A firm that rents robot painting cells to vehicle-part plants needs an atomizer for waterborne primer and base coat. It is the tool at the end of the robot's arm: a fast-turning bell sprays the paint, and electrodes outside it charge the spray, so that the paint supply stays earthed. Each plant has its own crew, and units are knocked, wiped down hard and swapped between jobs. A swap must not mean undoing hoses. No hose or cable may hang outside, where it would collect paint and drip.

Two colours are connected at once, and one line must be flushable while the other sprays. Little paint may be lost at a colour change. The controller must know that a bell is fitted before it starts. This is a premium product: a spoiled car body costs more than care in the making.

The wrist adapter has a 98 mm pilot, 3 mm high, four M6 screws on an 88 mm circle and a 6 mm pin on the same circle. Hoses and cable come through its open middle.

| Need | Target or limit |
|---|---|
| Volume | 300 a year |
| Mass without hoses | 8.5 kg at most |
| Spray direction | 60° from the wrist axis |
| Centre of the bell's edge | within 260 mm of the wrist axis and 300 mm of the wrist face |
| Width round the spray axis, ahead of the bend | 285 mm at most |
| Bell speed | 70,000 rpm; 60,000 rpm at 400 ml/min of paint |
| Wrist turning rate at top speed | 200°/s |
| Clean air available | 8 bar, 2,500 Nl/min |
| Air that shapes the spray | up to 4 bar |
| Paint pressure | 10 bar |
| Charging supply | 80 kV, trips at 0.5 mA |
| Hand push on an electrode, about 20 mm from its end | 150 N sideways |
| Safety | EN 50348 |

The designer's answer:

**1. What the brief loads**

- Paint: 400 ml/min at about 1.2 kg/l is 0.008 kg/s. Bringing it to the edge speed of a 65 mm bell at 60,000 rpm takes 0.008 × 6,283 × 0.0325² = 0.053 N m.
- Wrist: the rotor's inertia is about 7 × 10⁻⁵ kg m². Swung at 200°/s at 70,000 rpm, it loads its bearing with 7 × 10⁻⁵ × 7,330 × 3.5 = 1.8 N m.
- Hand: 150 N acts 112 mm from an electrode's root, which gives 16.8 N m there.

**2. Swapping the head without touching a hose**

A plain flange with hoses screwed into the head would be lighter, but every swap would open 22 lines. I split the tool instead. A coupling plate stays on the robot with 22 push-in fittings, the high-voltage cable and the earth lead. The elbow slides over it, and one M114 x 1.5 nut draws them together.

The elbow's skirt engages over 75 mm and a 10 mm guide pin stands 72 mm proud, so both guide the head before the high-voltage tube, 64 mm proud, enters its well. O-rings sit in recesses 0.2 mm narrower than they are, so they stay in the plate when the head comes off.

**3. Turning the corner**

Bent tubes inside a shell would need two joints per line. I drill a solid acetal elbow from both ends, so that each line is two straight holes meeting on the mitre. The longest thin one is 4.2 mm by 54 mm, 13 diameters.

The valve body is a separate piece. In one piece with the elbow, its large threads could not be turned, since the base would swing round at 60°. The price is a joint with 23 O-rings. At 10 bar they push it apart with 1 kN at most. Four M6 screws on disc springs hold about 1 kN each, and the springs keep that up as the acetal creeps.

**4. Spindle**

- Drive: an electric motor would bring weight and live windings into the spray zone. An air turbine needs only air. Two throats of 2 x 2.5 mm pass about 10 mm² × 6.5 bar absolute × 11 = 700 Nl/min at 5.5 bar. I estimate 0.11 N m at 60,000 rpm, twice what the paint takes; the rest covers windage and film drag.
- Bearing: ball bearings on a 22 mm shaft would run at 1.5 million mm·rpm and need oil, which craters paint. An air film in a bronze sleeve has neither problem. The journal is 0.035 mm under its bore at the least, with both ground.
- Thrust: the wheel runs between two air pads with 0.04 mm on each side.
- Speed signal: a groove in the wheel links two air ports once a turn, so there is no electronics in the head.

**5. Bell**

An 80 mm bell would take 0.080 N m for the paint alone and leave little for windage. I choose 65 mm, in 7075 aluminium. At 70,000 rpm its edge runs at 238 m/s, a ring stress of 2,810 × 238² = 159 MPa, against a yield of about 500. The skirt's vents see more (section 11).

A 1:3 cone centres the bell and a ring magnet pulls it home, so no thread can loosen. At an estimated 35 N and a friction of 0.15, the cone carries about 0.15 N m. An air nozzle faces the back of the bell across 0.25 mm; its pressure tells the controller that a bell is seated.

**6. Charging**

Eight needles stand in acetal fingers splayed by 20°. Their points lie on a 251 mm circle, 22 mm behind the bell's edge and 96 mm from it.

- Splayed by 30°, the same fingers would reach 295 mm and break the width limit.
- Straight fingers would bring the points within 50 mm of the earthed bell.

PTFE would soil less. But the push puts 19 MPa into the finger's body, and PTFE yields at 10 to 15 MPa. Acetal yields at about 65 MPa. The weakest section is the 16 mm spigot with its 9.5 mm bore: 16,800 / 352 = 48 MPa if the root face gives no help.

Each finger holds a 47 megohm resistor. At the whole 0.5 mA it takes 0.0005² × 47 × 10⁶ = 11.8 W, barely under its 12 W. That leaves out the closed acetal round it: the heat in there must be worked out before release, and a lower resistance chosen if it is too much. An earthed needle would draw 80 kV / 47 megohm = 1.7 mA, which trips the supply.

Fingers and liner are spin-welded into the charge ring, so that no open joint leads to the wire hoop inside. Sprung brass contacts carry the voltage up the elbow's back, away from most of the air lines. A second sprung path earths the turbine.

**7. Paint and rinse**

Valves in the robot's arm would leave a metre of shared 4 mm hose to flush, 12.6 ml. With the paint valves 8.5 mm from the spindle axis, the shared way to the injector's tip holds about 1.5 ml. Each line passes its dump valve first, so it can be flushed while the other sprays. One rinse valve feeds the bell and, through a check valve, the shared way. The five valves are bought M20 and M14 cartridges.

**8. Shaping air**

Thirty straight holes and thirty slanted ones, all 0.8 mm, lie behind the bell. At 4 bar the straight air pushes the two shrouds apart with 3,730 mm² × 0.4 = 1.5 kN, so they are screwed together at M82 x 1. The outer cover clamps them and closes the slanted holes' chamber.

**9. Making**

At 300 a year I machine from bar and plate; moulds for thick insulating pieces would risk voids, where high voltage breaks through.

- Acetal: elbow, valve body, coupling plate, nuts, cover, shrouds, ring and fingers are turned, milled and drilled.
- Stainless 316: injector, tube and diffuser are turned.
- Turbine: aluminium housing and back plate; bronze sleeve and thrust ring, bonded in; a hardened and ground 420 shaft.
- Bell: skirt and keeper are pressed on first, then the cone is finished, because they squeeze the hub. Bell and deflector are reamed together and stay a pair.
- Shaft and built-up bell are each balanced in two planes to G0.4.
- Bought: valves, fittings, resistors, magnet, O-rings, screws, pins and inserts.

**10. Assembly and service**

1. Fit inserts, high-voltage sleeve and contacts to the elbow.
2. Hang the collar on the valve body and screw the body on.
3. Fit the injector group, then the finished turbine.
4. Screw in valves and caps.
5. Slide on the charge ring, already tested at 100 kV, and tighten the collar.
6. Fit rear nut, shrouds, cover and bell.
7. Offer the head to the coupling plate and tighten the base nut.

To reach a valve, take off bell, cover, shrouds, rear nut and charge ring; the turbine stays in place. The coupling's ports have no shut-offs, so before a swap the voltage must be off, the bell at a standstill, the paint lines flushed and every line vented. The cabinet still needs an interlock for that. The bell's edge is left sharp because it atomizes the paint, so it is handled with gloves.

**11. Check against the brief**

The bearing air's two pressure switches and its reserve tank belong to the cabinet, so the model below doesn't show them. No head may run without them.

- Volume: machining suits 300 a year; cost not worked out.
- Mass: met, 7.65 kg calculated.
- Direction: met, 60°.
- Bell's edge: met. It lies 265 mm along the spindle from the bend, so 230 mm off the wrist axis and 271 mm from the wrist face.
- Width: met, 257 mm over the fingers' noses, which stand out further than the needle points.
- Hose-free swap, nothing hanging outside: met.
- Wrist adapter: the pattern matches, but the plate's recess and pin hole are drawn at the pilot's and pin's own sizes; their clearances are still to be set.
- Speed and paint flow: to be tested. Whirl is estimated to start at 73,000 rpm if the bearing's 6 bar falls to 5, a thin margin. So one switch cuts the drive air when the bearing air falls to 5.5 bar, another when the supply ahead of the tank falls to 7, and either turns on the brake jet. At an estimated 0.03 N m that stops the bell in 7 × 10⁻⁵ × 7,330 / 0.03 = 17 s, in which bearing and brake use (160 + 350) × 17 / 60 = 145 Nl. A 100 l tank behind a check valve gives 200 Nl between 7 and 5 bar, and feeds both and the speed signal. The stop is to be timed with the supply shut. The skirt's grip at the rim is 0.102 mm at the least, against an estimated loosening of 0.063 mm at 70,000 rpm, so it lasts to 70,000 × √(0.102 / 0.063) = 89,000 rpm. With 0.03 mm less it would be gone at 74,800 rpm and the skirt could fly apart. At its tightest, 0.14 mm, the press puts at most 71,700 × 0.14 / 58.6 = 171 MPa into the skirt. With the 159 MPa from spinning that makes 330 MPa, against a yield of about 500. That holds for the plain wall. The edges of the six vents, on a 57 mm circle just behind the press, see three times the stress around them: 3 × 124 = 370 MPa from spinning alone, and 43 MPa of the press reaching them would bring that to yield. They could then crack after many starts. An overspeed test at 84,000 rpm has to prove the skirt, and repeated starts to 70,000 rpm its vents. First the share of the press that reaches the vents has to be calculated; at 43 MPa or more, they must move further back on the skirt.
- Turning rate: to be tested. The bearing is estimated to hold 2.2 N m at half its film, against 1.8 N m.
- Air: to be tested. Drive, bearing and shaping air add up to about 2,060 Nl/min; compensation air must fit in the rest.
- Paint at 10 bar, shaping air at 4 bar: to be tested for leaks.
- Two colours, one line flushed while the other sprays: met, since each line has its own dump valve. Paint left to flush at a colour change: about 1.5 ml.
- Bell sensing: to be tested with and without a bell.
- Hand push: not shown. 48 MPa is below acetal's yield, but leaves out the sharp corner between spigot and root face, which needs a radius. The welds are to be tested.
- 80 kV and EN 50348: to be tested.
- Cleaning: acetal soils more than PTFE; I chose it for strength. Hard wiping stays open until the buyer names the crews' cleaners and acetal is tried with them.
- Knocks: to be tested, fingers first.

design.py (build123d, millimetres) builds the pieces and their assembly, and ends with product, the parts list, where each made piece names the folder of its shop programs. Its other words: bodies: what moves as one, the first standing still; joins: how the copies of a body hold; joints: a tree, each at 0 in the pose drawn; stops: copies that meet at the end of a range; cables: drawn only; order: each copy with the way it comes from, and how far; show: about six seconds of the product at work; stands: false if it is held, hung or bolted down; mounted: what a wall, door or bench holds; part_of: the larger machine; yearly: how many are made in a year; spec: the ratings, loads, sizes and flows of such a product; drives: what moves each axis; tools: tool points with their payload; tolerances: datums, sizes and fits that matter, by piece. Part 1 of 4:

FILE: design.py
"""Robot-mounted rotary bell atomizer with eight external charge electrodes and a 60 degree elbow."""

from collections import namedtuple
from functools import cache
from math import asin, atan2, ceil, cos, degrees, dist, hypot, radians, sin, sqrt, tan

from build123d import *


# ---- Skeleton. A station is a distance along the spindle from where it crosses the mounting axis.
CROSSING_Z, BEND = 138, 60
JOINT_STATION, ELBOW_STATION, RING_STATION, REAR_NUT_STATION, SEAT_STATION = 30, 33, 49, 106, 136
SEAM = 0.4  # stays open between two outer pieces that a thread draws together

# ---- Fits and common features
WIDE_SLIP, SLIP, CLOSE, PRESS, PLASTIC_PRESS = 0.2, 0.1, 0.05, 0.07, 0.08  # on the diameter, off or onto the shaft
PIN_GRIP, PLASTIC_PIN_GRIP = 0.02, 0.05  # a dowel's reamer is so much under size
EDGE, LEAD = 0.3, 0.6
PITCH, RELIEF_W, RELIEF_DEPTH = 1.5, 2.5, 1.2  # the large threads
FINE_PITCH, FINE_RELIEF_W, FINE_RELIEF_DEPTH = 1, 2, 0.75
CORD, FACE_GLAND, RADIAL_GLAND, GLAND_W, GLAND_GRIP = 1.5, 1.2, 1.25, 2.1, 0.2  # O-rings; a port's recess is narrower than its ring, and so keeps it in
THIN_CORD, THIN_GLAND, THIN_GLAND_W = 1, 0.8, 1.4
POINT = 0.5 / tan(radians(59))  # length of a drill's point, in diameters
DEEPEST = 13.5  # greatest depth of a hole drilled in the elbow, in diameters
COARSE = {1.6: 0.35, 3: 0.5, 4: 0.7, 6: 1}
CLEARANCE = {3: 3.4, 4: 4.5, 6: 6.6}
COUNTERBORE = {3: 6, 4: 7.5, 6: 13}
SCREW_HEAD = {3: (5.5, 2.5), 4: (7, 3), 6: (10, 5)}  # ISO 4762: head and key
Washer = namedtuple("Washer", "d bore t")
WASHERS = {4: Washer(9, 4.3, 0.8), 6: Washer(12, 6.4, 1.6)}  # ISO 7089
INSERT_L, INSERT_WALL = {3: 5, 4: 8, 6: 12}, 0.5  # a brass insert takes every screw that goes into acetal
DISC_D, DISC_BORE, DISC_T, DISC_CONE = 12.5, 6.2, 0.7, 0.12  # DIN 2093 A 12.5, its cone of 0.3 pressed down as fitted

# ---- Base nut, coupling plate and elbow
BASE_D, NUT_H, NUT_LIP, BASE_THREAD = 125, 25, 5, 114
NUT_SLOTS, NUT_SLOT_ANGLE, NUT_SLOT_W, NUT_SLOT_R, NUT_SLOT_Z, NUT_SLOT_DEPTH = 3, 295, 5.5, 8, 14, 3
CAVITY_D, COUPLING_Z, SPIGOT_Z, COUPLING_LEAD = 104, 94, 14.5, 2
PLATE_FLANGE_D, PLATE_FLANGE_T, PLATE_POCKET_D, PLATE_UNDERSIDE, PLATE_KNEE = 110, 9, 96, 26, 43
ADAPTER_D, ADAPTER_Z, ADAPTER_SCREW, ADAPTER_PIN_D, ADAPTER_PIN_L, LUG_R, LUG_BLEND = 98, 3, 6, 6, 10, 7, 6.5  # the wrist adapter's pilot, four M6 and pin
GUIDE_PIN_D, GUIDE_PIN_L, GUIDE_PIN_SEAT = 10, 100, 28
STRAIGHT_TOP, ELBOW_FRONT_D, ELBOW_SWEEP, ELBOW_SECTIONS = 78, 138, 70, 13
BLOCK_SCREW, BLOCK_SCREW_L, BLOCK_SEAT = 6, 30, 14
Fitting = namedtuple("Fitting", "thread pitch thread_l d length key")
FITTINGS = {4: Fitting(5, 0.8, 5, 8, 15, 2.5), 6: Fitting(7, 1, 7, 10, 17, 4), 8: Fitting(10, 1, 8, 13, 20, 6)}  # push-in fittings, by tube
CABLE_GLAND, CABLE_GLAND_L, CABLE_D = 16, 8, 7.5  # M16 x 1.5 for the generator's cable

# ---- Port pattern, as radius and angle on the turbine's back face; PATTERN_CLOCK turns it on the elbow
PATTERN_CLOCK = 105
DRIVE_PORTS, BRAKE_PORT, BEARING_PORT, SENSE_PORT = [(32, 60), (32, 240)], (32, 287), (32, 270), (33, 43)
MICROPHONE_PORTS, COMPENSATION_PORTS = [(17, 75), (17, 105)], [(33, 163), (33, 343)]
TURBINE_SCREWS, TURBINE_PIN = [(33.5, 83), (33.5, 190), (33.5, 313)], (33.5, 140)
PLATE_SCREWS = [(33.5, angle) for angle in (10, 100, 150, 225, 300)]
EXHAUST_R, EXHAUST_W, EXHAUST_ANGLES, EXHAUST_ARC = 25, 4, (90, 210, 330), 86
EXHAUST_DUCTS, DUCT_D = [(26, 102), (23.5, 251), (24, 330)], 8
STRAIGHT_AIR, SWIRL_AIR, AIR_TAP, SHROUD_PIN = (44.5, 105), (44.5, 350), (44.5, 93), (44.5, 175)
BLOCK_SCREWS, GUIDE_PIN = [(44, 60 + 90 * k) for k in range(4)], (44, 195)
CIRCUITS, RINSE, PILOT_ASIDE = (13, 201), 130, 9  # angles of the valves
# The high voltage has the elbow's back to itself: brake and bearing air keep inward of it as far as the neck
HV_XY, HV_HEAD_XY, BRAKE_XY, BEARING_XY = (-35, 0), (-48.5, 0), (-15, 7), (-15, -3)
# Where the lines start under the plate, as x and y; they slant from there, so that each fitting has room
FEET = {
    "drive": [(22, 20), (-24, -18)], "brake": [(-12, 7)], "bearing": [(-18, -3)], "sense": [(16, 31)], "microphone": [(13, 10), (17, -1)],
    "compensation": [(17, -28), (-17, 25)], "shaping": [(40, -1), (-15, 38)], "tap": [(41, 11)], "exhaust": [(27, 1), (-14, -12), (-18, 15)],
    "paint": [(0, 10), (-1, -10)], "dump": [(-2, 23), (-1, -23)], "rinse": [(21, -12)], "pilot": [(10, 23), (-13, -23), (-1, 35), (-7, -34), (32, -14)],
}

# ---- Valve body; it is a piece apart from the elbow so that its threads can be turned
BODY_L = SEAT_STATION - JOINT_STATION
NECK_D, FLANGE_D, FLANGE_T, BARREL_D, NOSE_D, NOSE_L, COVER_THREAD = 120, 129.6, 3.3, 108, 103.6, 10, 106
KEY_R, KEY_BLEND = 10, 8.5  # the charge ring's key, which houses its high-voltage socket
DUMP_Z, RINSE_Z, PAINT_Z, TAP_Z = 26, 37, 52, 60
PAINT_WAY_D, RINSE_WAY_R, RINSE_WAY_D, TAP_WAY_D, TUBE_PILOT = 4, 7, 5, 3.5, 4
CHECK_D, CHECK_L, CHECK_BORE, CHECK_Z = 5, 8, 2, 41
Valve = namedtuple("Valve", "thread bore nose stem seat stroke r")  # r: how far its seat lies from the spindle's axis
PAINT_VALVE, SMALL_VALVE = Valve(20, 18, 11, 5, 3.5, 2, 8.5), Valve(14, 12, 8, 3.6, 2.5, 1.5, 18.5)
VALVE_PORT_Z, VALVE_NOSE_Z, VALVE_SHOULDER_Z, VALVE_PILOT_Z, VALVE_LAND_Z, VALVE_BORE_Z, VALVE_THREAD_Z, VALVE_L = 3.5, 7, 12, 15.5, 18.5, 22.5, 26, 34
SEAT_W, POCKET_LEAD = 0.4, 0.4  # a valve's 90 degree seat, and the lead-in for its O-rings
CAP_L, CAP_SLOT = 10, 2
SHROUD_PIN_D, SHROUD_PIN_L, SHROUD_PIN_PROUD = 6, 12, 3.5  # too thick to enter an air hole

# ---- Collar, charge ring and fingers
COLLAR_D, COLLAR_BACK_D, COLLAR_BAND, COLLAR_THREAD = 144, 139, 6.5, 132
COLLAR_HOLES, COLLAR_HOLE_ANGLE, COLLAR_HOLE_D, COLLAR_HOLE_DEPTH, COLLAR_HOLE_Z = 6, 10, 5, 3, 10.5
RING_SPIGOT, RING_RIM_D, RING_RIM_Z, RING_FLANK_R, RING_ROUND, RING_MOUTH_D = 9, 174, 43, 130, 8, 119
LINER_D, LINER_TAPER_D, LINER_FRONT_D, LINER_SEAL_D = 141, 133, 122, (120, 112.5)
FINGERS, SPLAY, ROOT_CIRCLE_D, ROOT_Z, BOSS_DRAFT, BOSS_BLEND = 8, 20, 160, 69, 2, 6
ROOT_D, FINGER_D, FINGER_L, FLARE_L, FLARE_R, OGIVE_L, OGIVE_R, TIP_D = 26, 19, 130, 36, 187, 18, 26, 3.6
FINGER_SPIGOT_D, FINGER_SPIGOT, FINGER_BORE, FINGER_PLUG_L, FINGER_PLUG_CUP, FINGER_PLUG_STUB = 16, 20, 9.5, 4, 1, 3
NEEDLE_HEAD, NEEDLE_NECK_D, NEEDLE_GRIP_END, NEEDLE_SEAL_Z, NEEDLE_SEAT, NEEDLE_THREAD, NEEDLE_THREAD_L = 1.5, 5, 117, 119.5, 122, 1.6, 4
NEEDLE_D, NEEDLE_POINT, NEEDLE_PROUD = 2, 2, 3
NEEDLE_FLATS = 1.5  # across, for the key that screws it in
RESISTOR_D, RESISTOR_L = 8, 122
CONDUCTOR_D, CONDUCTOR_BEHIND, CONDUCTOR_ARC, CONDUCTOR_SPRUNG = 2.5, 32, 350, 10
CONDUCTOR_R = ROOT_CIRCLE_D / 2 - CONDUCTOR_BEHIND * sin(radians(SPLAY))
CONDUCTOR_Z = ROOT_Z - CONDUCTOR_BEHIND * cos(radians(SPLAY))

# ---- High-voltage and earth contacts
PLUNGER_D, PLUNGER_L, PLUNGER_FOOT, PLUNGER_PROUD, BUSH_D, BUSH_L, SPRING_WAY_D = 4, 6.5, 1, 1, 6.5, 3, 5.5
INSULATOR_D, INSULATOR_BORE, INSULATOR_SEAT, INSULATOR_LEAD, INSULATOR_SEALS = 16, 8, 30, 2, (5, 10)  # seals: how far inside their socket's mouth
TERMINAL_L, TERMINAL_HEAD_D, TERMINAL_HEAD_L, PLUG_PIN_D, PLUG_PIN_L = 16, 9, 1.5, 4, 12  # it takes a 4 mm banana plug
HV_SLEEVE_SEAT, HV_SLEEVE_ROOT, HV_NOSE_D, HV_ROD_D = 25, 13, 11, 5
CONTACT_D, CONTACT_FOOT_R, CONTACT_TIP_L, CONTACT_PROUD = 5, 46, 3, 0.2
EARTH_D, EARTH_TIP_D, EARTH_NECK_D, EARTH_WALL, EARTH_GRIP, EARTH_POST_D, EARTH_SCREW, EARTH_SCREW_L = 8, 2, 6, 4, 10, 10, 4, 8
Spring = namedtuple("Spring", "wire outer coils free fitted")
CONTACT_SPRING = Spring(0.4, 5, 4, 10, 6)
FINGER_SPRING = Spring(0.5, 5, 7, 15, CONDUCTOR_BEHIND - CONDUCTOR_D / 2 - FINGER_SPIGOT)

# ---- Rear nut, outer cover and shrouds; heights on cover and shrouds count from the turbine's seat.
COVER_D, REAR_NUT_L, FLATS, FLATS_ACROSS, FLATS_L, FLATS_ROUND, FLATS_ANGLE = 117, 41, 6, 110, 28, 3, 5
COVER_SHOULDER = REAR_NUT_STATION + REAR_NUT_L + SEAM - SEAT_STATION
COVER_CURVE_R, COVER_FRONT_D, COVER_FRONT, COVER_NOSE_R = 200, 63, 105, 2.2
RECESSES, RECESS_ANGLE, RECESS_W, RECESS_FLOOR_R, RECESS_START = 6, 25, 7, 50, 46
COVER_BORE, COVER_NOSE_BORE, COVER_INSIDE = 99.5, 62.6, [(34.5, 95), (38, 87), (41, 80), (46, 64), (46, 51)]
SHROUD_FACE, SHROUD_FACE_D, LIP_D, LIP_BORE, LIP_PROUD = 106, 58.6, 50.6, 46.8, 3
SHROUD_SEAT = [(29.4, 105), ((COVER_NOSE_BORE - SLIP) / 2, 102)]  # the cone on which the cover holds the shrouds down
SHROUD_OUTSIDE = [(45, 64), (40.2, 80), (37.2, 87), (33.7, 95)]
SHROUD_INSIDE = [(27, 92.5), (33, 90), (38.2, 79)]
SHROUD_PILOT_L, SHROUD_WAIST_D, SHROUD_STEP, SHROUD_SHOULDER, SHROUD_LAND_D, SHROUD_LAND_L = 12, 97.4, 38, 52, 85.5, 6
SHROUD_THREAD, SHROUD_THREAD_END = 82, 67
SHROUD_NOSE, SHROUD_FUNNEL, SHROUD_FRONT_T, SWIRL_ROOT_D, SWIRL_WALL = [(31, SHROUD_THREAD_END), ((LIP_D - SLIP) / 2, 93)], (26, 54), 3, 56, 98.5
FEED_D, FEED_KNEE, FEED_MOUTH_R = 4.5, 20, 36
AIR_HOLES, AIR_HOLE_D, STRAIGHT_HOLES_R, SWIRL_HOLES_R, SWIRL_ANGLE, SWIRL_OUT = 30, 0.8, 26.3, 28.2, 35, 0.7

# ---- Turbine, 75 x 96; heights count from its back face
TURBINE_D, TURBINE_L, LOBE_D, LOBE_R, LOBE_BLEND, BACK_PLATE_T, BACK_PLATE_BORE = 75, 96, 80, 6.5, 6.5, 6, 25.5
TURBINE_SCREW, TURBINE_SCREW_L, TURBINE_GRIP, PLATE_SCREW, PLATE_SCREW_L, PLATE_GRIP = 4, 30, 19.5, 3, 10, 2.7
SMALL_PIN_D, TURBINE_PIN_L, TURBINE_PIN_PROUD, SENSE_D, MICROPHONE_D = 3, 16, 4, 2.7, 3
REAR_PAD, FRONT_PAD, THRUST_FILM, CHAMBER_D = 7, 13, 0.04, 53
HOUSING_SHOULDER, HOUSING_CONE_D, HOUSING_CONE_END, TURBINE_NOSE_D, HOUSING_L = 24, 59, 50, 45, 90
JET_R, JET_W, JET_DEPTH = 23.5, 2, 4
REGISTER_D, JET_FLOOR, COLLECTOR_FLOOR = 56, 7.5, 5.2  # the back plate's register in the housing, its top, and the exhaust's ring groove
THRUST_FEED_R, THRUST_GROOVE_W, THRUST_GROOVE_DEPTH, PLUG_D, PLUG_L = 20.4, 2, 1.5, 3, 3
THRUST_RING_D, THRUST_RING_T, THRUST_ORIFICES, THRUST_ORIFICE_D, THRUST_ORIFICE_R, PAD_RELIEF = 44.6, 2, 12, 0.6, 19.8, 0.2
AIR_WAY_D, BEARING_FEED_END, SENSE_KNEE, SENSE_FRONT_R, SENSE_FRONT_D, SENSE_NOZZLE_R, SENSE_NOZZLE_D = 3.5, 50, 46, 17.7, 3.4, 18, 2.5
AIR_SPOT_D, AIR_SPOT_DEPTH = 5, 1.2  # spot faces, square to the two slanted air ways
BLEED_D, BLEED_Z = 1.05, 60  # the orifice that feeds the cup-sensing nozzle with bearing air
JOURNAL_D, SHAFT_BORE, SHAFT_END, WHEEL_D, CONE_D, CONE_L, CONE_TAPER = 22, 15, 95.5, 52, 19, 9, 1 / 3
JOURNAL_PLAY = 0.035  # on the diameter at the least, with bore and journal ground to H6 and h6
BUCKETS, BUCKET_W, BUCKET_L, BUCKET_DEPTH, BUCKET_R, BUCKET_SLANT, SHAFT_ROUND = 16, 4.5, 7, 4, 23.6, 35, 0.5
PULSE_GROOVE, BALANCE_GROOVE = (17, 3, 1.5, 40), (9.6, 3, 2, 127)  # radius, width, depth, arc
SLEEVE_D, SLEEVE_WAIST_D, SLEEVE_FLANGE_D, SLEEVE_FLANGE_T, SLEEVE_L, PLENUM = 30, 26, 42, 4, 76.9, (9, 68)
ORIFICES, ORIFICE_D, ORIFICE_ROWS, PAD_FEEDS, PAD_FEED_R, PAD_FEED_D = 12, 0.5, (12, 65), 3, 13.9, 1
TOP_RPM, BALANCE_GRADE = 70000, 0.4  # ISO 21940, for the shaft and for the built-up cup, each in two planes
HOLDER_Z, HOLDER_THREAD, MAGNET_D, MAGNET_BORE, MAGNET_T, MAGNET_PLAY = 79, 42, 32, 24, 5, 0.2

# ---- Injector
FLAT_SEAL_W, FLAT_SEAL_SPAN, FLAT_SEAL_T, FLAT_SEAL_RECESS_W, FLAT_SEAL_RECESS = 8.8, 6.5, 2, 11, 1.55
FEED_FLANGE_T, FEED_D_OUT, FEED_BORE, FEED_END, FEED_THREAD = 3, 14, 11, 84, 12
FEED_SCREWS, FEED_SCREW, FEED_SCREW_L = [(9.9, RINSE + 60 + 120 * k) for k in range(3)], 3, 8
FEED_PIN, FINE_PIN_D, FINE_PIN_L, RINSE_HOLE_D = (9.9, RINSE + 120), 2.5, 8, 1.6
RINSE_SPOT_D, RINSE_SPOT_DEPTH = 2.5, 1.1  # spot face, square to the slanted rinse hole
FEED_LEAD_L, FEED_LEAD_ANGLE = 1, 15  # lead-in for the diffuser's O-ring to ISO 3601-2, its edges polished round
TUBE_D, TUBE_BORE, TUBE_SPIGOT_D, TUBE_END = 6, 3, 5, 100
DIFFUSER_THREAD_L, DIFFUSER_HEAD, DIFFUSER_D, DIFFUSER_L, DIFFUSER_BORE, DIFFUSER_BORE_END, DIFFUSER_LEAD = 14, 2, 11, 24, 8.5, 12, 0.8
DIFFUSER_FLATS, DIFFUSER_FLATS_L, DIFFUSER_HOLES, DIFFUSER_HOLE_D, DIFFUSER_HOLE_R = 10, 6, 4, 1, 3.9
INJECTOR_D, INJECTOR_BORE, INJECTOR_COLLAR, INJECTOR_L = 4, 1.8, 2.2, 14
PIPETTE_BORE, PIPETTE_L, PIPETTE_HEAD_D, PIPETTE_HEAD_L, PIPETTE_NOSE_D, PIPETTE_NOSE_L = 1.3, 12, 5.6, 1, 2.4, 1.2

# ---- Bell cup; heights count from the keeper's face.
CUP_GAP, CUP_D, CUP_L, CUP_FLARE, CUP_BACK_D = 0.25, 65, 33, 26, 40
GAP_BAND = 0.02  # plus or minus, on each face and cone that sets the gap behind the keeper
FLOW_ANGLE, FLOOR_D, RIM_LAND, RIM_BAND, THROAT_D, THROAT_MOUTH_D, THROAT_Z, HUB_BORE, HUB_LEAD = 28, 18, 0.3, 2.5, 10, 11, 13, 12, 1
HUB_D, HUB_SHOULDER_D, KEEPER_T, SKIRT_WALL, SKIRT_BASE, RIM_SPIGOT_D, RIM_SPIGOT_L = 21, 23, 2, 1, 1.5, 58.6, 2
RIM_PRESS = 0.14  # on the diameter at the most, with spigot and skirt turned to h6 and H6
VENTS, VENT_D, VENT_Z = 6, 0.8, 25
FLOOR_Z = CUP_L - (CUP_D / 2 - RIM_LAND - FLOOR_D / 2) * tan(radians(FLOW_ANGLE))
DEFLECTOR_D, DEFLECTOR_T, DEFLECTOR_GAP, DEFLECTOR_PINS, DEFLECTOR_PIN_R, WASH_HOLE_D, WASH_HOLE_R = 22.3, 2.6, 0.7, 3, 7.7, 1, 2.5
DEFLECTOR_Z = FLOOR_Z + (DEFLECTOR_D - FLOOR_D) / 2 * tan(radians(FLOW_ANGLE)) + DEFLECTOR_GAP / cos(radians(FLOW_ANGLE))

# ---- Frames
HEAD = Location((0, 0, CROSSING_Z), (0, BEND, 0))
BODY, RING, SEAT = (HEAD * Pos(0, 0, station) for station in (JOINT_STATION, RING_STATION, SEAT_STATION))
CUP = SEAT * Pos(0, 0, TURBINE_L + CUP_GAP)
FLIP = Rot(180, 0, 0)
UP, DOWN = (0, 0, 1), (0, 0, -1)
ON_FLOOR = (Align.CENTER, Align.CENTER, Align.MIN)

# A corner of a half section: its edge is broken by chamfer, or it is reached along an arc (positive: turning left).
Corner = namedtuple("Corner", "r z chamfer arc", defaults=(0, 0))
# A drilled hole: depth is that of its full diameter; tap is (diameter, pitch, depth), ream (diameter, depth).
Drilling = namedtuple("Drilling", "at along d depth tap ream countersink", defaults=(None, None, 0))
Thread = namedtuple("Thread", "male d pitch start end")
# A line from the coupling to the valve body: its place in the elbow, its bore, its tube, and its place under the plate.
Passage = namedtuple("Passage", "xy d tube foot")


def polar(r, angle):
    return r * cos(radians(angle)), r * sin(radians(angle))


def port(r, angle, aside=0):
    """A place in the port pattern, as x and y across the spindle."""
    return polar(hypot(r, aside), PATTERN_CLOCK - angle - degrees(atan2(aside, r)))


def contour(corners):
    """The corners with their chamfers worked out, as (r, z, arc)."""
    corners, points = [Corner(*c) for c in corners], []
    for before, c, after in zip(corners[-1:] + corners, corners, corners[1:] + corners):
        if not c.chamfer:
            points.append((c.r, c.z, c.arc))
            continue
        for other in (before, after):
            share = c.chamfer / dist(c[:2], other[:2])
            points.append((c.r + (other.r - c.r) * share, c.z + (other.z - c.z) * share, 0))
    return points


def half_section(corners):
    """The sketch of a turned piece. Its corners run from the back of the bore outward, up the outside and back down the bore."""
    points = contour(corners)
    with BuildSketch(Plane.XZ) as sketch:
        with BuildLine():
            for a, b in zip(points[-1:] + points, points):
                RadiusArc(a[:2], b[:2], -b[2]) if b[2] else Line(a[:2], b[:2])
        make_face()
    return sketch.sketch


def groove(r, root, start, end):
    return [(r, start), (root, start), (root, end), (r, end)]


def drilled(holes):
    """What the drills, taps, reamers and countersinks take away."""
    cutters = []
    for hole in holes:
        r, steps = hole.d / 2, [(0, 0)]
        if hole.countersink:
            steps += [(hole.countersink / 2, 0), (r, hole.countersink / 2 - r)]
        elif hole.tap or hole.ream:
            wide, deep = (hole.tap or hole.ream)[0] / 2, (hole.tap or hole.ream)[-1]
            steps += [(wide, 0), (wide, deep), (r, deep)]
        else:
            steps += [(r, 0)]
        steps += [(r, hole.depth), (0, hole.depth + hole.d * POINT)]
        cutter = Solid.revolve(Face(Wire.make_polygon([(x, 0, z) for x, z in steps])), 360, Axis.Z)
        cutters.append(Plane(hole.at, z_dir=hole.along).location * cutter)
    return cutters


def aimed(start, end, d, beyond=0, before=1.5):
    """A slanted hole from one point to another."""
    way = (Vector(end) - Vector(start)).normalized()
    return Drilling(tuple(Vector(start) - way * before), tuple(way), d, dist(start, end) + before + beyond)


def spot_face(hole, d):
    """What the end mill takes out ahead of a slanted hole, so that its drill starts on a flat."""
    return Plane(hole.at, z_dir=-Vector(hole.along)).location * Solid.make_cylinder(d / 2, d)


def tapped(at, along, d, depth, pitch=None):
    pitch = pitch or COARSE[d]
    return Drilling(at, along, d - pitch, depth + 2.5 * pitch, tap=(d, pitch, depth))


def reamed(at, along, d, depth):
    return Drilling(at, along, round(d - 0.2, 1), depth + 0.5, ream=(d, depth + 0.4))


def for_insert(at, along, d, screwed_in):
    return Drilling(at, along, d + 2 * INSERT_WALL, max(INSERT_L[d], screwed_in) + 1.5)


def inward(r, angle, z):
    """Start and direction of a radial hole."""
    return (*polar(r, angle), z), (*polar(-1, angle), 0)


def radial(r, angle, z):
    """A place whose z points away from the spindle."""
    return Plane((*polar(r, angle), z), x_dir=UP, z_dir=(*polar(1, angle), 0)).location


def glands(seals):
    """Flat-bottomed recesses, as place, diameter and depth."""
    return [(xy, bore + 2 * CORD - GLAND_GRIP, FACE_GLAND) for xy, bore in seals]


def recessed(recesses, z, way):
    """What the flat drills take out of the face at z."""
    return [Plane((*xy, z), z_dir=way).location * Solid.make_cylinder(d / 2, depth) for xy, d, depth in recesses]


# ---- The lines
def lines(name, places, d, tube):
    return [Passage(xy, d, tube, foot) for xy, foot in zip(places, FEET[name], strict=True)]


def ports(places):
    return [port(*p) for p in places]


SUPPLY_R, OUTLET_R = PAINT_VALVE.r + VALVE_PORT_Z, SMALL_VALVE.r + VALVE_PORT_Z
DRIVE_LINES, SHAPING_LINES = lines("drive", ports(DRIVE_PORTS), 6, 8), lines("shaping", ports([STRAIGHT_AIR, SWIRL_AIR]), 5, 8)
BRAKE_LINE, BEARING_LINE = *lines("brake", [BRAKE_XY], 5, 6), *lines("bearing", [BEARING_XY], 4, 6)
THROUGH_LINES = [
    *DRIVE_LINES, *SHAPING_LINES, *lines("sense", ports([SENSE_PORT]), 4, 4),
    *lines("microphone", ports(MICROPHONE_PORTS), 4, 6), *lines("compensation", ports(COMPENSATION_PORTS), 5, 6),
]
SLANTED_LINES = [(BRAKE_LINE, port(*BRAKE_PORT)), (BEARING_LINE, port(*BEARING_PORT))]  # each with its place at the turbine
PAINT_LINES, DUMP_LINES = lines("paint", [port(SUPPLY_R, angle) for angle in CIRCUITS], 4, 6), lines("dump", [port(OUTLET_R, angle) for angle in CIRCUITS], 5, 8)
RINSE_LINE, TAP_LINE = *lines("rinse", [port(OUTLET_R, RINSE)], 4, 6), *lines("tap", ports([AIR_TAP]), 5, 4)
PILOTS = lines("pilot", [  # in the order of the valves
    *(port(PAINT_VALVE.r + VALVE_PILOT_Z, angle, PILOT_ASIDE) for angle in CIRCUITS), *(port(SMALL_VALVE.r + VALVE_PILOT_Z, angle) for angle in (*CIRCUITS, RINSE))], 4, 4)
HOSE_LINES = [*THROUGH_LINES, BRAKE_LINE, BEARING_LINE, *PAINT_LINES, *DUMP_LINES, *PILOTS, RINSE_LINE, TAP_LINE]
DUCTS = lines("exhaust", ports(EXHAUST_DUCTS), DUCT_D, None)
EARTH_XY, GUIDE_XY, SHROUD_PIN_XY, SCREW_XY = port(*TURBINE_SCREWS[0]), port(*GUIDE_PIN), port(*SHROUD_PIN), ports(BLOCK_SCREWS)
# The O-rings of each joint, as place and bore. The neck has one more, which closes the check valve's bore.
PORT_SEALS = [(line.xy, line.d) for line in HOSE_LINES]
NECK_SEALS = [*PORT_SEALS, ((0, 0), CHECK_D)]
TURBINE_SEALS = [*((line.xy, line.d) for line in THROUGH_LINES), *((end, line.d) for line, end in SLANTED_LINES)]
# Each valve: its size, its angle about the spindle and its height in the valve body.
RINSE_ANGLE = PATTERN_CLOCK - RINSE
PAINT_VALVES = [(PAINT_VALVE, PATTERN_CLOCK - angle, PAINT_Z) for angle in CIRCUITS]
SMALL_VALVES = [*((SMALL_VALVE, PATTERN_CLOCK - angle, DUMP_Z) for angle in CIRCUITS), (SMALL_VALVE, RINSE_ANGLE, RINSE_Z)]


def in_head(x, y, station):
    return tuple((HEAD * Pos(x, y, station)).position)


SPINDLE = tuple(Plane(HEAD).z_dir)
BACKWARD = tuple(-Plane(HEAD).z_dir)


def mitre(xy):
    """Where a passage turns the corner."""
    return (*xy, CROSSING_Z - xy[0] * tan(radians(BEND / 2)))


# ---- Where the three sprung plungers touch
FLANGE_Z, CONTACT_Z = RING_STATION - RING_SPIGOT - JOINT_STATION, RING_STATION + CONDUCTOR_Z - JOINT_STATION
CONTACT_L = PLUNGER_L + CONTACT_SPRING.fitted
# The high voltage turns the corner in a ball, which two springs press into it.
BALL_STATION = (HV_XY[0] - HV_HEAD_XY[0] * cos(radians(BEND))) / sin(radians(BEND))
BALL_Z = in_head(*HV_HEAD_XY, BALL_STATION)[2]
TERMINAL_TOP = BALL_Z - sqrt((HV_ROD_D / 2) ** 2 - (CONTACT_SPRING.outer / 2 - CONTACT_SPRING.wire) ** 2) - CONTACT_L
HV_TOUCH_Z = CONTACT_Z - CONTACT_D / 2
# The earth rod's cone has a level underside, on whose middle the plunger bears.
EARTH_APEX = EARTH_XY[0] * tan(radians(BEND / 2)) - EARTH_D / 2 / sin(radians(BEND))
EARTH_TOUCH_Z = in_head(*EARTH_XY, EARTH_APEX)[2]


# ---- Base nut: draws the elbow onto the coupling plate
NUT_THREAD = Thread(False, BASE_THREAD, PITCH, NUT_H - SEAM, NUT_LIP + 4)
NUT_SECTION = [
    (CAVITY_D / 2 + 0.2, 0, EDGE), (BASE_D / 2, 0, 1), (BASE_D / 2, NUT_H - SEAM, EDGE), (BASE_THREAD / 2, NUT_H - SEAM, EDGE),
    (BASE_THREAD / 2, NUT_THREAD.end), (BASE_THREAD / 2 + 0.3, NUT_THREAD.end), (BASE_THREAD / 2 + 0.3, NUT_LIP), (CAVITY_D / 2 + 0.2, NUT_LIP, EDGE),
]
NUT_SLOT_ANGLES = [NUT_SLOT_ANGLE + 360 / NUT_SLOTS * k for k in range(NUT_SLOTS)]


def make_base_nut():
    with BuildPart() as nut:
        revolve(half_section(NUT_SECTION), Axis.Z)
        with BuildSketch(*(Plane.XZ.rotated((0, 0, angle)) for angle in NUT_SLOT_ANGLES)):
            SlotCenterPoint((BASE_D / 2 + NUT_SLOT_R, NUT_SLOT_Z), (BASE_D / 2 + NUT_SLOT_R - NUT_SLOT_DEPTH, NUT_SLOT_Z), 2 * NUT_SLOT_R)
        extrude(amount=NUT_SLOT_W / 2, both=True, mode=Mode.SUBTRACT)
    return nut.part


# ---- Coupling plate: stays on the robot with its hoses and cables. The elbow's skirt meets it first, then the guide pin, and the contacts last
PLATE_R, LUG_XY = (CAVITY_D - WIDE_SLIP) / 2, [*SCREW_XY, GUIDE_XY]
PLATE_SECTION = [
    (0, ADAPTER_Z), (ADAPTER_D / 2, ADAPTER_Z), (ADAPTER_D / 2, 0, LEAD), (PLATE_R, 0, EDGE), (PLATE_R, NUT_LIP), (PLATE_FLANGE_D / 2, NUT_LIP, EDGE),
    (PLATE_FLANGE_D / 2, NUT_LIP + PLATE_FLANGE_T, EDGE), (PLATE_R, NUT_LIP + PLATE_FLANGE_T), (PLATE_R, COUPLING_Z, COUPLING_LEAD), (0, COUPLING_Z),
]
POST_SEAT = PLATE_UNDERSIDE + EARTH_GRIP
PLATE_RECESSES = [*glands(PORT_SEALS), (HV_XY, INSULATOR_D, INSULATOR_SEAT), (EARTH_XY, EARTH_POST_D + SLIP, COUPLING_Z - POST_SEAT)]


def plate_legs(line):
    """The fitting's thread, and the slanted hole from the O-ring's recess."""
    thread, pitch, thread_l = FITTINGS[line.tube][:3]
    return [
        Drilling((*line.foot, PLATE_UNDERSIDE), UP, thread - pitch, PLATE_KNEE - PLATE_UNDERSIDE, tap=(thread, pitch, thread_l + 2 * pitch)),
        aimed((*line.xy, COUPLING_Z - FACE_GLAND), (*line.foot, PLATE_KNEE), line.d, 1, 0.6),
    ]


PLATE_HOLES = [
    *(leg for line in HOSE_LINES for leg in plate_legs(line)),
    *(aimed((*duct.xy, COUPLING_Z), (*duct.foot, PLATE_UNDERSIDE), DUCT_D, 0.6, 0.6) for duct in DUCTS),
    tapped((*HV_XY, PLATE_UNDERSIDE), UP, CABLE_GLAND, CABLE_GLAND_L + 2 * PITCH, PITCH),
    Drilling((*HV_XY, PLATE_UNDERSIDE), UP, INSULATOR_BORE, COUPLING_Z - INSULATOR_SEAT - PLATE_UNDERSIDE + 0.5),
    reamed((*EARTH_XY, PLATE_UNDERSIDE), UP, EARTH_D - PLASTIC_PIN_GRIP, EARTH_GRIP),
    reamed((*GUIDE_XY, COUPLING_Z), DOWN, GUIDE_PIN_D - PLASTIC_PIN_GRIP, GUIDE_PIN_SEAT),
    reamed((*GUIDE_XY, ADAPTER_Z), UP, ADAPTER_PIN_D, ADAPTER_PIN_L),
    *(for_insert((*xy, ADAPTER_Z), UP, ADAPTER_SCREW, 0) for xy in SCREW_XY),
]


def plate_pocket():
    with BuildSketch() as pocket:
        Circle(PLATE_POCKET_D / 2)
        with Locations(*LUG_XY):
            Circle(LUG_R, mode=Mode.SUBTRACT)
        fillet([v for v in pocket.vertices() if abs(hypot(v.X, v.Y) - PLATE_POCKET_D / 2) < 1e-4 and min(dist((v.X, v.Y), xy) for xy in LUG_XY) < LUG_R + SLIP], LUG_BLEND)
    return pocket.sketch


def make_coupling_plate():
    pocket = plate_pocket()
    with BuildPart() as plate:
        revolve(half_section(PLATE_SECTION), Axis.Z)
        extrude(pocket, PLATE_UNDERSIDE, mode=Mode.SUBTRACT)
        add(recessed(PLATE_RECESSES, COUPLING_Z, DOWN), mode=Mode.SUBTRACT)
        add(drilled(PLATE_HOLES), mode=Mode.SUBTRACT)
    return plate.part


# ---- Elbow: each passage is two drillings that meet on the mitre
ELBOW_THREAD = Thread(True, BASE_THREAD, PITCH, SPIGOT_Z, NUT_H - RELIEF_W)
ELBOW_FOOT = [
    (CAVITY_D / 2, SPIGOT_Z, COUPLING_LEAD), (BASE_THREAD / 2, SPIGOT_Z, 1), (BASE_THREAD / 2, ELBOW_THREAD.end), (BASE_THREAD / 2 - RELIEF_DEPTH, ELBOW_THREAD.end),
    (BASE_THREAD / 2 - RELIEF_DEPTH, NUT_H), (BASE_D / 2, NUT_H, EDGE), (BASE_D / 2, STRAIGHT_TOP),
]
ELBOW_CAVITY = [(0, COUPLING_Z), (CAVITY_D / 2, COUPLING_Z)]


def elbow_legs(line):
    """The upright leg, which is the wider one, and the leg along the spindle."""
    corner, mouth = mitre(line.xy), in_head(*line.xy, JOINT_STATION)
    front, upright = dist(corner, mouth), corner[2] - COUPLING_Z + 1.5
    front_d = max(line.d, ceil(2 * front / DEEPEST) / 2)
    upright_d = max(front_d + 0.2, ceil(10 * upright / DEEPEST) / 10)
    return [Drilling((*line.xy, COUPLING_Z), UP, upright_d, upright), Drilling(mouth, BACKWARD, front_d, front)]


# Two nested pairs of disc springs keep about 1 kN on each block screw as the acetal creeps and cools
DISC_PAIR = 2 * DISC_T + DISC_CONE
BLOCK_GRIP = BLOCK_SEAT + WASHERS[BLOCK_SCREW].t + 2 * DISC_PAIR
WELL_BUSH_Z, SLEEVE_STATION, BALL_PLAY = TERMINAL_TOP + PLUNGER_PROUD, JOINT_STATION - HV_SLEEVE_SEAT, 1.35
WELL_END = WELL_BUSH_Z - (INSULATOR_D - BUSH_D) * POINT
ELBOW_HOLES = [
    *(leg for line in HOSE_LINES + DUCTS for leg in elbow_legs(line)),
    *(for_insert(in_head(*xy, JOINT_STATION), BACKWARD, BLOCK_SCREW, BLOCK_SCREW_L - BLOCK_GRIP) for xy in SCREW_XY),
    Drilling((*GUIDE_XY, COUPLING_Z), UP, GUIDE_PIN_D + SLIP, GUIDE_PIN_L - GUIDE_PIN_SEAT + 0.5, countersink=GUIDE_PIN_D + 3),
    Drilling((*HV_XY, COUPLING_Z), UP, INSULATOR_D, WELL_END - COUPLING_Z, countersink=INSULATOR_D + 2),
    Drilling((*HV_XY, WELL_END), UP, BUSH_D, WELL_BUSH_Z + BUSH_L - WELL_END),
    Drilling((*HV_XY, WELL_BUSH_Z), UP, SPRING_WAY_D, BALL_Z + BALL_PLAY - WELL_BUSH_Z),
    Drilling(in_head(*HV_HEAD_XY, JOINT_STATION), BACKWARD, INSULATOR_D, HV_SLEEVE_SEAT),
    Drilling(in_head(*HV_HEAD_XY, SLEEVE_STATION), BACKWARD, HV_ROD_D + WIDE_SLIP, SLEEVE_STATION - BALL_STATION + BALL_PLAY + SLIP),
    Drilling((*EARTH_XY, COUPLING_Z), UP, EARTH_POST_D + 2 * WIDE_SLIP, EARTH_TOUCH_Z - COUPLING_Z),
    Drilling(in_head(*EARTH_XY, JOINT_STATION), BACKWARD, EARTH_D + SLIP, JOINT_STATION - EARTH_APEX - 2),
]


def elbow_section(share):
    """Plane and half axes of the bend's section. Its back runs straight up and then round an arc; its throat is all but straight."""
    crown, throat = (Vector(in_head(side * ELBOW_FRONT_D / 2, 0, ELBOW_STATION)) for side in (-1, 1))
    sweep = radians(ELBOW_SWEEP)
    back_r = (crown.X + BASE_D / 2) / (1 - cos(sweep))
    straight = crown.Z - back_r * sin(sweep) - STRAIGHT_TOP
    run = share * (straight + back_r * sweep)
    turn = max(run - straight, 0) / back_r
    outer = Vector(-BASE_D / 2 + back_r * (1 - cos(turn)), 0, STRAIGHT_TOP + min(run, straight) + back_r * sin(turn))
    inner = Vector(BASE_D / 2 + (throat.X - BASE_D / 2) * share**2, 0, STRAIGHT_TOP + (throat.Z - STRAIGHT_TOP) * share)
    across = (inner - outer).normalized()
    plane = Plane((inner + outer) / 2, x_dir=across, z_dir=across.cross(Vector(0, 1, 0)))
    return plane, (inner - outer).length / 2, (BASE_D + (ELBOW_FRONT_D - BASE_D) * share**2) / 2


@cache
def elbow_bend():
    with BuildPart() as bend:
        for k in range(ELBOW_SECTIONS):
            plane, long, wide = elbow_section(k / (ELBOW_SECTIONS - 1))
            with BuildSketch(plane):
                Ellipse(max(long, wide), wide)
        loft()
    return bend.part


def make_elbow():
    bend = elbow_bend()
    with BuildPart() as elbow:
        revolve(half_section([(0, SPIGOT_Z), *ELBOW_FOOT[1:], (0, STRAIGHT_TOP)]), Axis.Z)
        add(bend)
        revolve(half_section([(0, 0), (CAVITY_D / 2 + COUPLING_LEAD + SPIGOT_Z, 0), (CAVITY_D / 2, SPIGOT_Z + COUPLING_LEAD), *ELBOW_CAVITY[::-1]]), Axis.Z, mode=Mode.SUBTRACT)
        with BuildSketch(BODY):
            Circle(NECK_D / 2)
        extrude(amount=ELBOW_STATION, mode=Mode.SUBTRACT)
        add(drilled(ELBOW_HOLES), mode=Mode.SUBTRACT)
    return elbow.part


# ---- Valve body: each paint line passes its dump valve and ends at its paint valve, close to the central way.
# The rinse valve feeds the cup by the pipette, and the root of the central way through a check valve
BARREL_END = REAR_NUT_STATION - JOINT_STATION - SEAM
BARREL_R, NECK_R = (BARREL_D - WIDE_SLIP) / 2, (NECK_D - WIDE_SLIP) / 2
BODY_THREAD = Thread(True, COVER_THREAD, PITCH, BODY_L - NOSE_L, BARREL_END + RELIEF_W)
BODY_SECTION = [
    (0, 0), (NECK_R, 0, LEAD), (NECK_R, FLANGE_Z - FLANGE_T), (FLANGE_D / 2, FLANGE_Z - FLANGE_T, EDGE), (FLANGE_D / 2, FLANGE_Z, EDGE), (BARREL_R, FLANGE_Z),
    (BARREL_R, BARREL_END, 1), (COVER_THREAD / 2 - RELIEF_DEPTH, BARREL_END), (COVER_THREAD / 2 - RELIEF_DEPTH, BODY_THREAD.end), (COVER_THREAD / 2, BODY_THREAD.end),
    (COVER_THREAD / 2, BODY_THREAD.start - 1.2), (NOSE_D / 2, BODY_THREAD.start), (NOSE_D / 2, BODY_L, LEAD), (0, BODY_L),
]
RINSE_WAY_XY, EARTH_ROD_END = port(RINSE_WAY_R, RINSE), BODY_L - EARTH_WALL
EARTH_BORE = reamed((*EARTH_XY, 0), UP, EARTH_D - PLASTIC_PIN_GRIP, EARTH_ROD_END - 0.5)
BODY_RECESSES = [
    *glands(TURBINE_SEALS),
    *((xy, COUNTERBORE[BLOCK_SCREW], BODY_L - BLOCK_SEAT) for xy in SCREW_XY),
    (RINSE_WAY_XY, PIPETTE_HEAD_D + SLIP, FLAT_SEAL_RECESS + PIPETTE_HEAD_L),
    ((0, 0), TUBE_SPIGOT_D + SLIP, TUBE_PILOT + 0.3),
]
BODY_BACK_RECESSES = glands(NECK_SEALS)
BODY_HOLES = [
    *(Drilling((*line.xy, 0), UP, line.d, BODY_L + 0.5) for line in THROUGH_LINES + DUCTS),
    *(aimed((*line.xy, FACE_GLAND), (*end, BODY_L - FACE_GLAND), line.d, 1, 0.6) for line, end in SLANTED_LINES),
    *(Drilling((*line.xy, 0), UP, line.d, z) for group in (PILOTS, [*PAINT_LINES, *DUMP_LINES, RINSE_LINE]) for line, (_, _, z) in zip(group, PAINT_VALVES + SMALL_VALVES)),
    Drilling((*TAP_LINE.xy, 0), UP, TAP_LINE.d, TAP_Z + 2),
    aimed((*port(*STRAIGHT_AIR), BODY_L), (*TAP_LINE.xy, TAP_Z), TAP_WAY_D, -1, 0),
    Drilling((0, 0, BODY_L - TUBE_PILOT), DOWN, PAINT_WAY_D, BODY_L - TUBE_PILOT - CHECK_Z - CHECK_L + 0.5),
    reamed((0, 0, 0), UP, CHECK_D - PLASTIC_PIN_GRIP, CHECK_Z + CHECK_L - 0.4),
    Drilling((*RINSE_WAY_XY, BODY_L), DOWN, RINSE_WAY_D, BODY_L - RINSE_Z + 0.5),
    *(Drilling(*inward(valve.r, angle, z), valve.seat, valve.r - end, countersink=valve.seat + 2 * SEAT_W)
      for (valve, angle, z), end in zip(PAINT_VALVES + SMALL_VALVES, (0.6, 0.6, SUPPLY_R, SUPPLY_R, 0))),
    Drilling((*HV_HEAD_XY, 0), UP, INSULATOR_D + WIDE_SLIP, FLANGE_Z + 0.5),
    EARTH_BORE,
    Drilling((*EARTH_XY, 0), UP, EARTH_D + SLIP, EARTH_ROD_END - EARTH_GRIP),
    Drilling((*EARTH_XY, BODY_L), DOWN, EARTH_NECK_D + SLIP, EARTH_WALL),
    *(Drilling((*xy, 0), UP, CLEARANCE[BLOCK_SCREW], BLOCK_SEAT + 0.5) for xy in SCREW_XY),
    *(for_insert((*xy, BODY_L), DOWN, TURBINE_SCREW, TURBINE_SCREW_L - TURBINE_GRIP) for xy in ports(TURBINE_SCREWS[1:])),
    *(for_insert((*xy, BODY_L), DOWN, FEED_SCREW, FEED_SCREW_L - FEED_FLANGE_T) for xy in ports(FEED_SCREWS)),
    reamed((*SHROUD_PIN_XY, BODY_L), DOWN, SHROUD_PIN_D - PLASTIC_PIN_GRIP, SHROUD_PIN_L - SHROUD_PIN_PROUD),
    Drilling((*port(*FEED_PIN), BODY_L), DOWN, FINE_PIN_D + SLIP, FINE_PIN_L - FEED_FLANGE_T + 0.5),
    Drilling((*port(*TURBINE_PIN), BODY_L), DOWN, SMALL_PIN_D + SLIP, TURBINE_PIN_PROUD + 1),
]
POCKET_THREAD_Z = VALVE_THREAD_Z - 1.5


def keyed_outline(play=0):
    """The charge ring's bore with its key; with play, the barrel with its keyway."""
    with BuildSketch() as outline:
        Circle(BARREL_D / 2 - play)
        with Locations(HV_HEAD_XY):
            Circle(KEY_R + play, mode=Mode.SUBTRACT)
        fillet([v for v in outline.vertices() if abs(v.Y) > 1], KEY_BLEND - play)
    return outline.sketch


def valve_pocket(valve):
    """Diameter and floor of each step, from the seat outward."""
    return [(valve.nose, 0), (valve.bore, VALVE_SHOULDER_Z), (valve.thread - FINE_PITCH, VALVE_BORE_Z), (valve.thread, POCKET_THREAD_Z)]


def pocket_section(valve):
    steps = valve_pocket(valve)
    tops = [floor for _, floor in steps[1:]] + [BARREL_D / 2 - valve.r + 1]
    walls = [corner for (d, floor), top in zip(steps, tops) for corner in ((d / 2, floor), (d / 2, top, POCKET_LEAD if d <= valve.bore else 0))]
    return [(0, 0), *walls, (0, tops[-1])]


def make_valve_body():
    pockets = [radial(valve.r, angle, z) * Solid.revolve(half_section(pocket_section(valve)).face(), 360, Axis.Z) for valve, angle, z in PAINT_VALVES + SMALL_VALVES]
    barrel = keyed_outline(WIDE_SLIP / 2)
    with BuildPart() as body:
        revolve(half_section(BODY_SECTION), Axis.Z)
        with BuildSketch(Plane.XY.offset(FLANGE_Z)):
            Circle(FLANGE_D)
            add(barrel, mode=Mode.SUBTRACT)
        extrude(amount=BODY_L, mode=Mode.SUBTRACT)
        add(pockets, mode=Mode.SUBTRACT)
        with BuildSketch(Plane.XY.offset(BODY_L)):
            SlotCenterPoint(polar(FLAT_SEAL_SPAN / 2, RINSE_ANGLE), (0, 0), FLAT_SEAL_RECESS_W)
        extrude(amount=-FLAT_SEAL_RECESS, mode=Mode.SUBTRACT)
        add(recessed(BODY_RECESSES, BODY_L, DOWN), mode=Mode.SUBTRACT)
        add(recessed(BODY_BACK_RECESSES, 0, UP), mode=Mode.SUBTRACT)
        add(drilled(BODY_HOLES), mode=Mode.SUBTRACT)
    return body.part


# The cap fills the pocket over a paint valve, which lies under the ring's conductor
CAP_THREAD = Thread(True, PAINT_VALVE.thread, FINE_PITCH, 0, CAP_L)
CAP_SECTION = [(0, 0), (PAINT_VALVE.thread / 2, 0, 0.7), (PAINT_VALVE.thread / 2, CAP_L, 0.7), (0, CAP_L)]

def make_valve_cap():
    with BuildPart() as cap:
        revolve(half_section(CAP_SECTION), Axis.Z)
        with BuildSketch(Plane.XY.offset(CAP_L)):
            SlotCenterToCenter(PAINT_VALVE.thread / 2, CAP_SLOT)
        extrude(amount=-CAP_SLOT, mode=Mode.SUBTRACT)
    return cap.part


# ---- Collar: captive behind the valve body's flange, it draws the charge ring back against it
COLLAR_STATION = ELBOW_STATION + SEAM
COLLAR_L, COLLAR_LIP = RING_STATION - SEAM - COLLAR_STATION, JOINT_STATION + FLANGE_Z - FLANGE_T - COLLAR_STATION
COLLAR_SCREW = Thread(False, COLLAR_THREAD, PITCH, COLLAR_L, COLLAR_LIP + FLANGE_T)
COLLAR_SECTION = [
    (NECK_D / 2 + 0.2, 0, EDGE), (COLLAR_BACK_D / 2, 0, EDGE), (COLLAR_D / 2, COLLAR_BAND), (COLLAR_D / 2, COLLAR_L, EDGE), (COLLAR_THREAD / 2, COLLAR_L, EDGE),
    (COLLAR_THREAD / 2, COLLAR_SCREW.end), (COLLAR_THREAD / 2 + 0.3, COLLAR_SCREW.end), (COLLAR_THREAD / 2 + 0.3, COLLAR_LIP), (NECK_D / 2 + 0.2, COLLAR_LIP, LEAD),
]
COLLAR_DRILLINGS = [Drilling(*inward(COLLAR_D / 2, COLLAR_HOLE_ANGLE + 360 / COLLAR_HOLES * k, COLLAR_HOLE_Z), COLLAR_HOLE_D, COLLAR_HOLE_DEPTH) for k in range(COLLAR_HOLES)]


def make_collar():
    with BuildPart() as collar:
        revolve(half_section(COLLAR_SECTION), Axis.Z)
        add(drilled(COLLAR_DRILLINGS), mode=Mode.SUBTRACT)
    return collar.part


# ---- Charge ring: a convex flank, a rounded rim and a face square to the fingers, with a blended boss for each.
# Its liner and fingers are spin-welded into it, so that no open joint leads to the conductor. The 0.3 mm that each shear joint melts away is left off
FINGER_ANGLES = [360 / FINGERS * (k + 0.5) for k in range(FINGERS)]
ROOTS = [Rot(0, 0, angle) * Pos(ROOT_CIRCLE_D / 2, 0, ROOT_Z) * Rot(0, SPLAY, 0) for angle in FINGER_ANGLES]
FLANK = ((RING_RIM_D - COLLAR_D) / 2, RING_RIM_Z)
RIM_SLOPE = degrees(atan2(*FLANK) - asin(hypot(*FLANK) / 2 / RING_FLANK_R))
RIM_CENTRE = (RING_RIM_D / 2 - RING_ROUND * cos(radians(RIM_SLOPE)), RING_RIM_Z + RING_ROUND * sin(radians(RIM_SLOPE)))
RIM_END = (RIM_CENTRE[0] + RING_ROUND * sin(radians(SPLAY)), RIM_CENTRE[1] + RING_ROUND * cos(radians(SPLAY)))
RING_MOUTH_Z = REAR_NUT_STATION - RING_STATION
RING_BACK = [(COLLAR_D / 2, 0), (RING_RIM_D / 2, RING_RIM_Z, 0, RING_FLANK_R)]
# The conductor lies in a rebate of the liner, between its straight seam and its tapered one
REBATE_R, REBATE_BACK, REBATE_END, CHANNEL_END = CONDUCTOR_R - CONDUCTOR_D / 2, CONDUCTOR_Z - CONDUCTOR_D / 2, CONDUCTOR_Z + 0.7, CONDUCTOR_Z + 1.5
CHANNEL_R = (LINER_TAPER_D - (LINER_TAPER_D - LINER_FRONT_D) * (CHANNEL_END - REBATE_END) / (RING_MOUTH_Z - REBATE_END)) / 2
RING_BORE = [(RING_MOUTH_D / 2, RING_MOUTH_Z), (LINER_FRONT_D / 2, RING_MOUTH_Z), (CHANNEL_R, CHANNEL_END), (LINER_D / 2, CHANNEL_END), (LINER_D / 2, 0)]


def ring_face(r):
    return r, RIM_END[1] + (RIM_END[0] - r) * tan(radians(SPLAY))


def sockets():
    for root in map(Plane, ROOTS):
        yield Drilling(tuple(root.origin), tuple(-root.z_dir), FINGER_SPIGOT_D, FINGER_SPIGOT + 1)
        yield Drilling(tuple(root.origin), tuple(-root.z_dir), SPRING_WAY_D, CONDUCTOR_BEHIND - 0.5)


@cache
def ring_skin():
    """The ring's outside, still solid."""
    boss_l, inside = 30, 40
    with BuildPart() as skin:
        revolve(half_section([(inside, 0), *RING_BACK, (*RIM_END, 0, RING_ROUND), ring_face(inside)]), Axis.Z)
        with Locations(*(root * Pos(0, 0, -boss_l) for root in ROOTS)):
            Cone(ROOT_D / 2 + boss_l * tan(radians(BOSS_DRAFT)), ROOT_D / 2, boss_l, align=ON_FLOOR)
        fillet([edge for edge in skin.edges(Select.NEW) if edge.geom_type == GeomType.BSPLINE], BOSS_BLEND)
    return skin.part


def make_charge_ring():
    skin = ring_skin()
    with BuildPart() as ring:
        add(skin)
        top = ROOT_Z + ROOT_D
        revolve(half_section([(0, top), (RING_MOUTH_D / 2, top), *RING_BORE, (0, 0)]), Axis.Z, mode=Mode.SUBTRACT)
        add(drilled(sockets()), mode=Mode.SUBTRACT)
    return ring.part


# ---- Ring liner: a closed wall between the conductor and the earthed valves, sealed to the flange and to the rear nut.
# Its key enters the valve body's keyway long before the collar's thread, and holds the high-voltage socket
RING_THREAD = Thread(True, COLLAR_THREAD, PITCH, -RING_SPIGOT, -RELIEF_W)
LINER_OUTSIDE = [
    (COLLAR_THREAD / 2, -RING_SPIGOT, 1), *groove(COLLAR_THREAD / 2, COLLAR_THREAD / 2 - RELIEF_DEPTH, -RELIEF_W, 0)[:3], (LINER_D / 2, 0), (LINER_D / 2, REBATE_BACK, EDGE),
    (REBATE_R, REBATE_BACK), (REBATE_R, REBATE_END, EDGE), (LINER_TAPER_D / 2, REBATE_END), (LINER_FRONT_D / 2, RING_MOUTH_Z),
]
LINER_GLANDS = [(LINER_SEAL_D[0], -RING_SPIGOT, 1), (LINER_SEAL_D[1], RING_MOUTH_Z, -1)]  # mean diameter, face, and the way into it
LINER_HOLES = [
    Drilling((*HV_HEAD_XY, -RING_SPIGOT), UP, INSULATOR_D, HV_SLEEVE_ROOT + 1, countersink=INSULATOR_D + 2 * LEAD),
    Drilling((*HV_HEAD_XY, -RING_SPIGOT), UP, HV_NOSE_D, HV_TOUCH_Z - FLANGE_Z - PLUNGER_PROUD / 2),
    Drilling(*inward(LINER_D / 2, 180, CONDUCTOR_Z), CONTACT_D, LINER_D / 2 - CONTACT_FOOT_R),
]


def make_ring_liner():
    bore = keyed_outline()
    with BuildPart() as liner:
        revolve(half_section([(0, -RING_SPIGOT), *LINER_OUTSIDE, (0, RING_MOUTH_Z)]), Axis.Z)
        extrude(bore, RING_MOUTH_Z + 1, both=True, mode=Mode.SUBTRACT)
        for d, z, side in LINER_GLANDS:
            with BuildSketch(Plane.XY.offset(z)):
                Circle((d + GLAND_W) / 2)
                Circle((d - GLAND_W) / 2, mode=Mode.SUBTRACT)
            extrude(amount=side * FACE_GLAND, mode=Mode.SUBTRACT)
        add(drilled(LINER_HOLES), mode=Mode.SUBTRACT)
    return liner.part


# ---- High-voltage path: terminal, plunger, ball, rod, plunger, ring contact, conductor, and in each finger two springs, a resistor and the needle
# The conductor is bent tighter than it sits, and so grips the rebate and the ring contact's tip.
def make_conductor():
    with BuildPart() as conductor:
        with BuildSketch(Plane.XZ.rotated((0, 0, 180 - CONDUCTOR_ARC / 2))):
            with Locations((CONDUCTOR_R, 0)):
                Circle(CONDUCTOR_D / 2)
        revolve(axis=Axis.Z, revolution_arc=CONDUCTOR_ARC)
    return conductor.part


# The brass pieces are knurled where they are pressed into plastic; they are drawn plain
RING_CONTACT_R, RING_CONTACT_L = (CONTACT_D + PLASTIC_PRESS) / 2, REBATE_R + CONTACT_PROUD - CONTACT_FOOT_R
CONTACT_SECTION = [
    (0, 0), (RING_CONTACT_R, 0, LEAD), (RING_CONTACT_R, RING_CONTACT_L - CONTACT_TIP_L, EDGE), (CONDUCTOR_D / 2, RING_CONTACT_L - CONTACT_TIP_L),
    (CONDUCTOR_D / 2, RING_CONTACT_L, EDGE), (0, RING_CONTACT_L),
]


def make_ring_contact():
    with BuildPart() as contact:
        revolve(half_section(CONTACT_SECTION), Axis.Z)
    return contact.part


PLUNGER_R, PLUNGER_FOOT_R = (PLUNGER_D - SLIP) / 2, (SPRING_WAY_D - SLIP) / 2
PLUNGER_SECTION = [
    (0, 0), (PLUNGER_FOOT_R, 0, 0.2), (PLUNGER_FOOT_R, PLUNGER_FOOT), (PLUNGER_R, PLUNGER_FOOT), (PLUNGER_R, PLUNGER_L - 1.5), (PLUNGER_R - 1.5, PLUNGER_L, 0, 1.5), (0, PLUNGER_L),
]


def make_plunger():
    with BuildPart() as plunger:
        revolve(half_section(PLUNGER_SECTION), Axis.Z)
    return plunger.part


BUSH_SECTION = [(PLUNGER_D / 2, 0), ((BUSH_D + PLASTIC_PRESS) / 2, 0, EDGE), ((BUSH_D + PLASTIC_PRESS) / 2, BUSH_L), (PLUNGER_D / 2, BUSH_L)]


def make_plunger_bush():
    with BuildPart() as bush:
        revolve(half_section(BUSH_SECTION), Axis.Z)
    return bush.part


TERMINAL_R = (INSULATOR_BORE + PLASTIC_PRESS) / 2
TERMINAL_SECTION = [
    (PLUG_PIN_D / 2, -TERMINAL_L, LEAD), (TERMINAL_R, -TERMINAL_L, LEAD), (TERMINAL_R, -TERMINAL_HEAD_L), (TERMINAL_HEAD_D / 2, -TERMINAL_HEAD_L),
    (TERMINAL_HEAD_D / 2, 0, LEAD), (0, 0), (0, PLUG_PIN_L - TERMINAL_L + PLUG_PIN_D * POINT), (PLUG_PIN_D / 2, PLUG_PIN_L - TERMINAL_L),
]
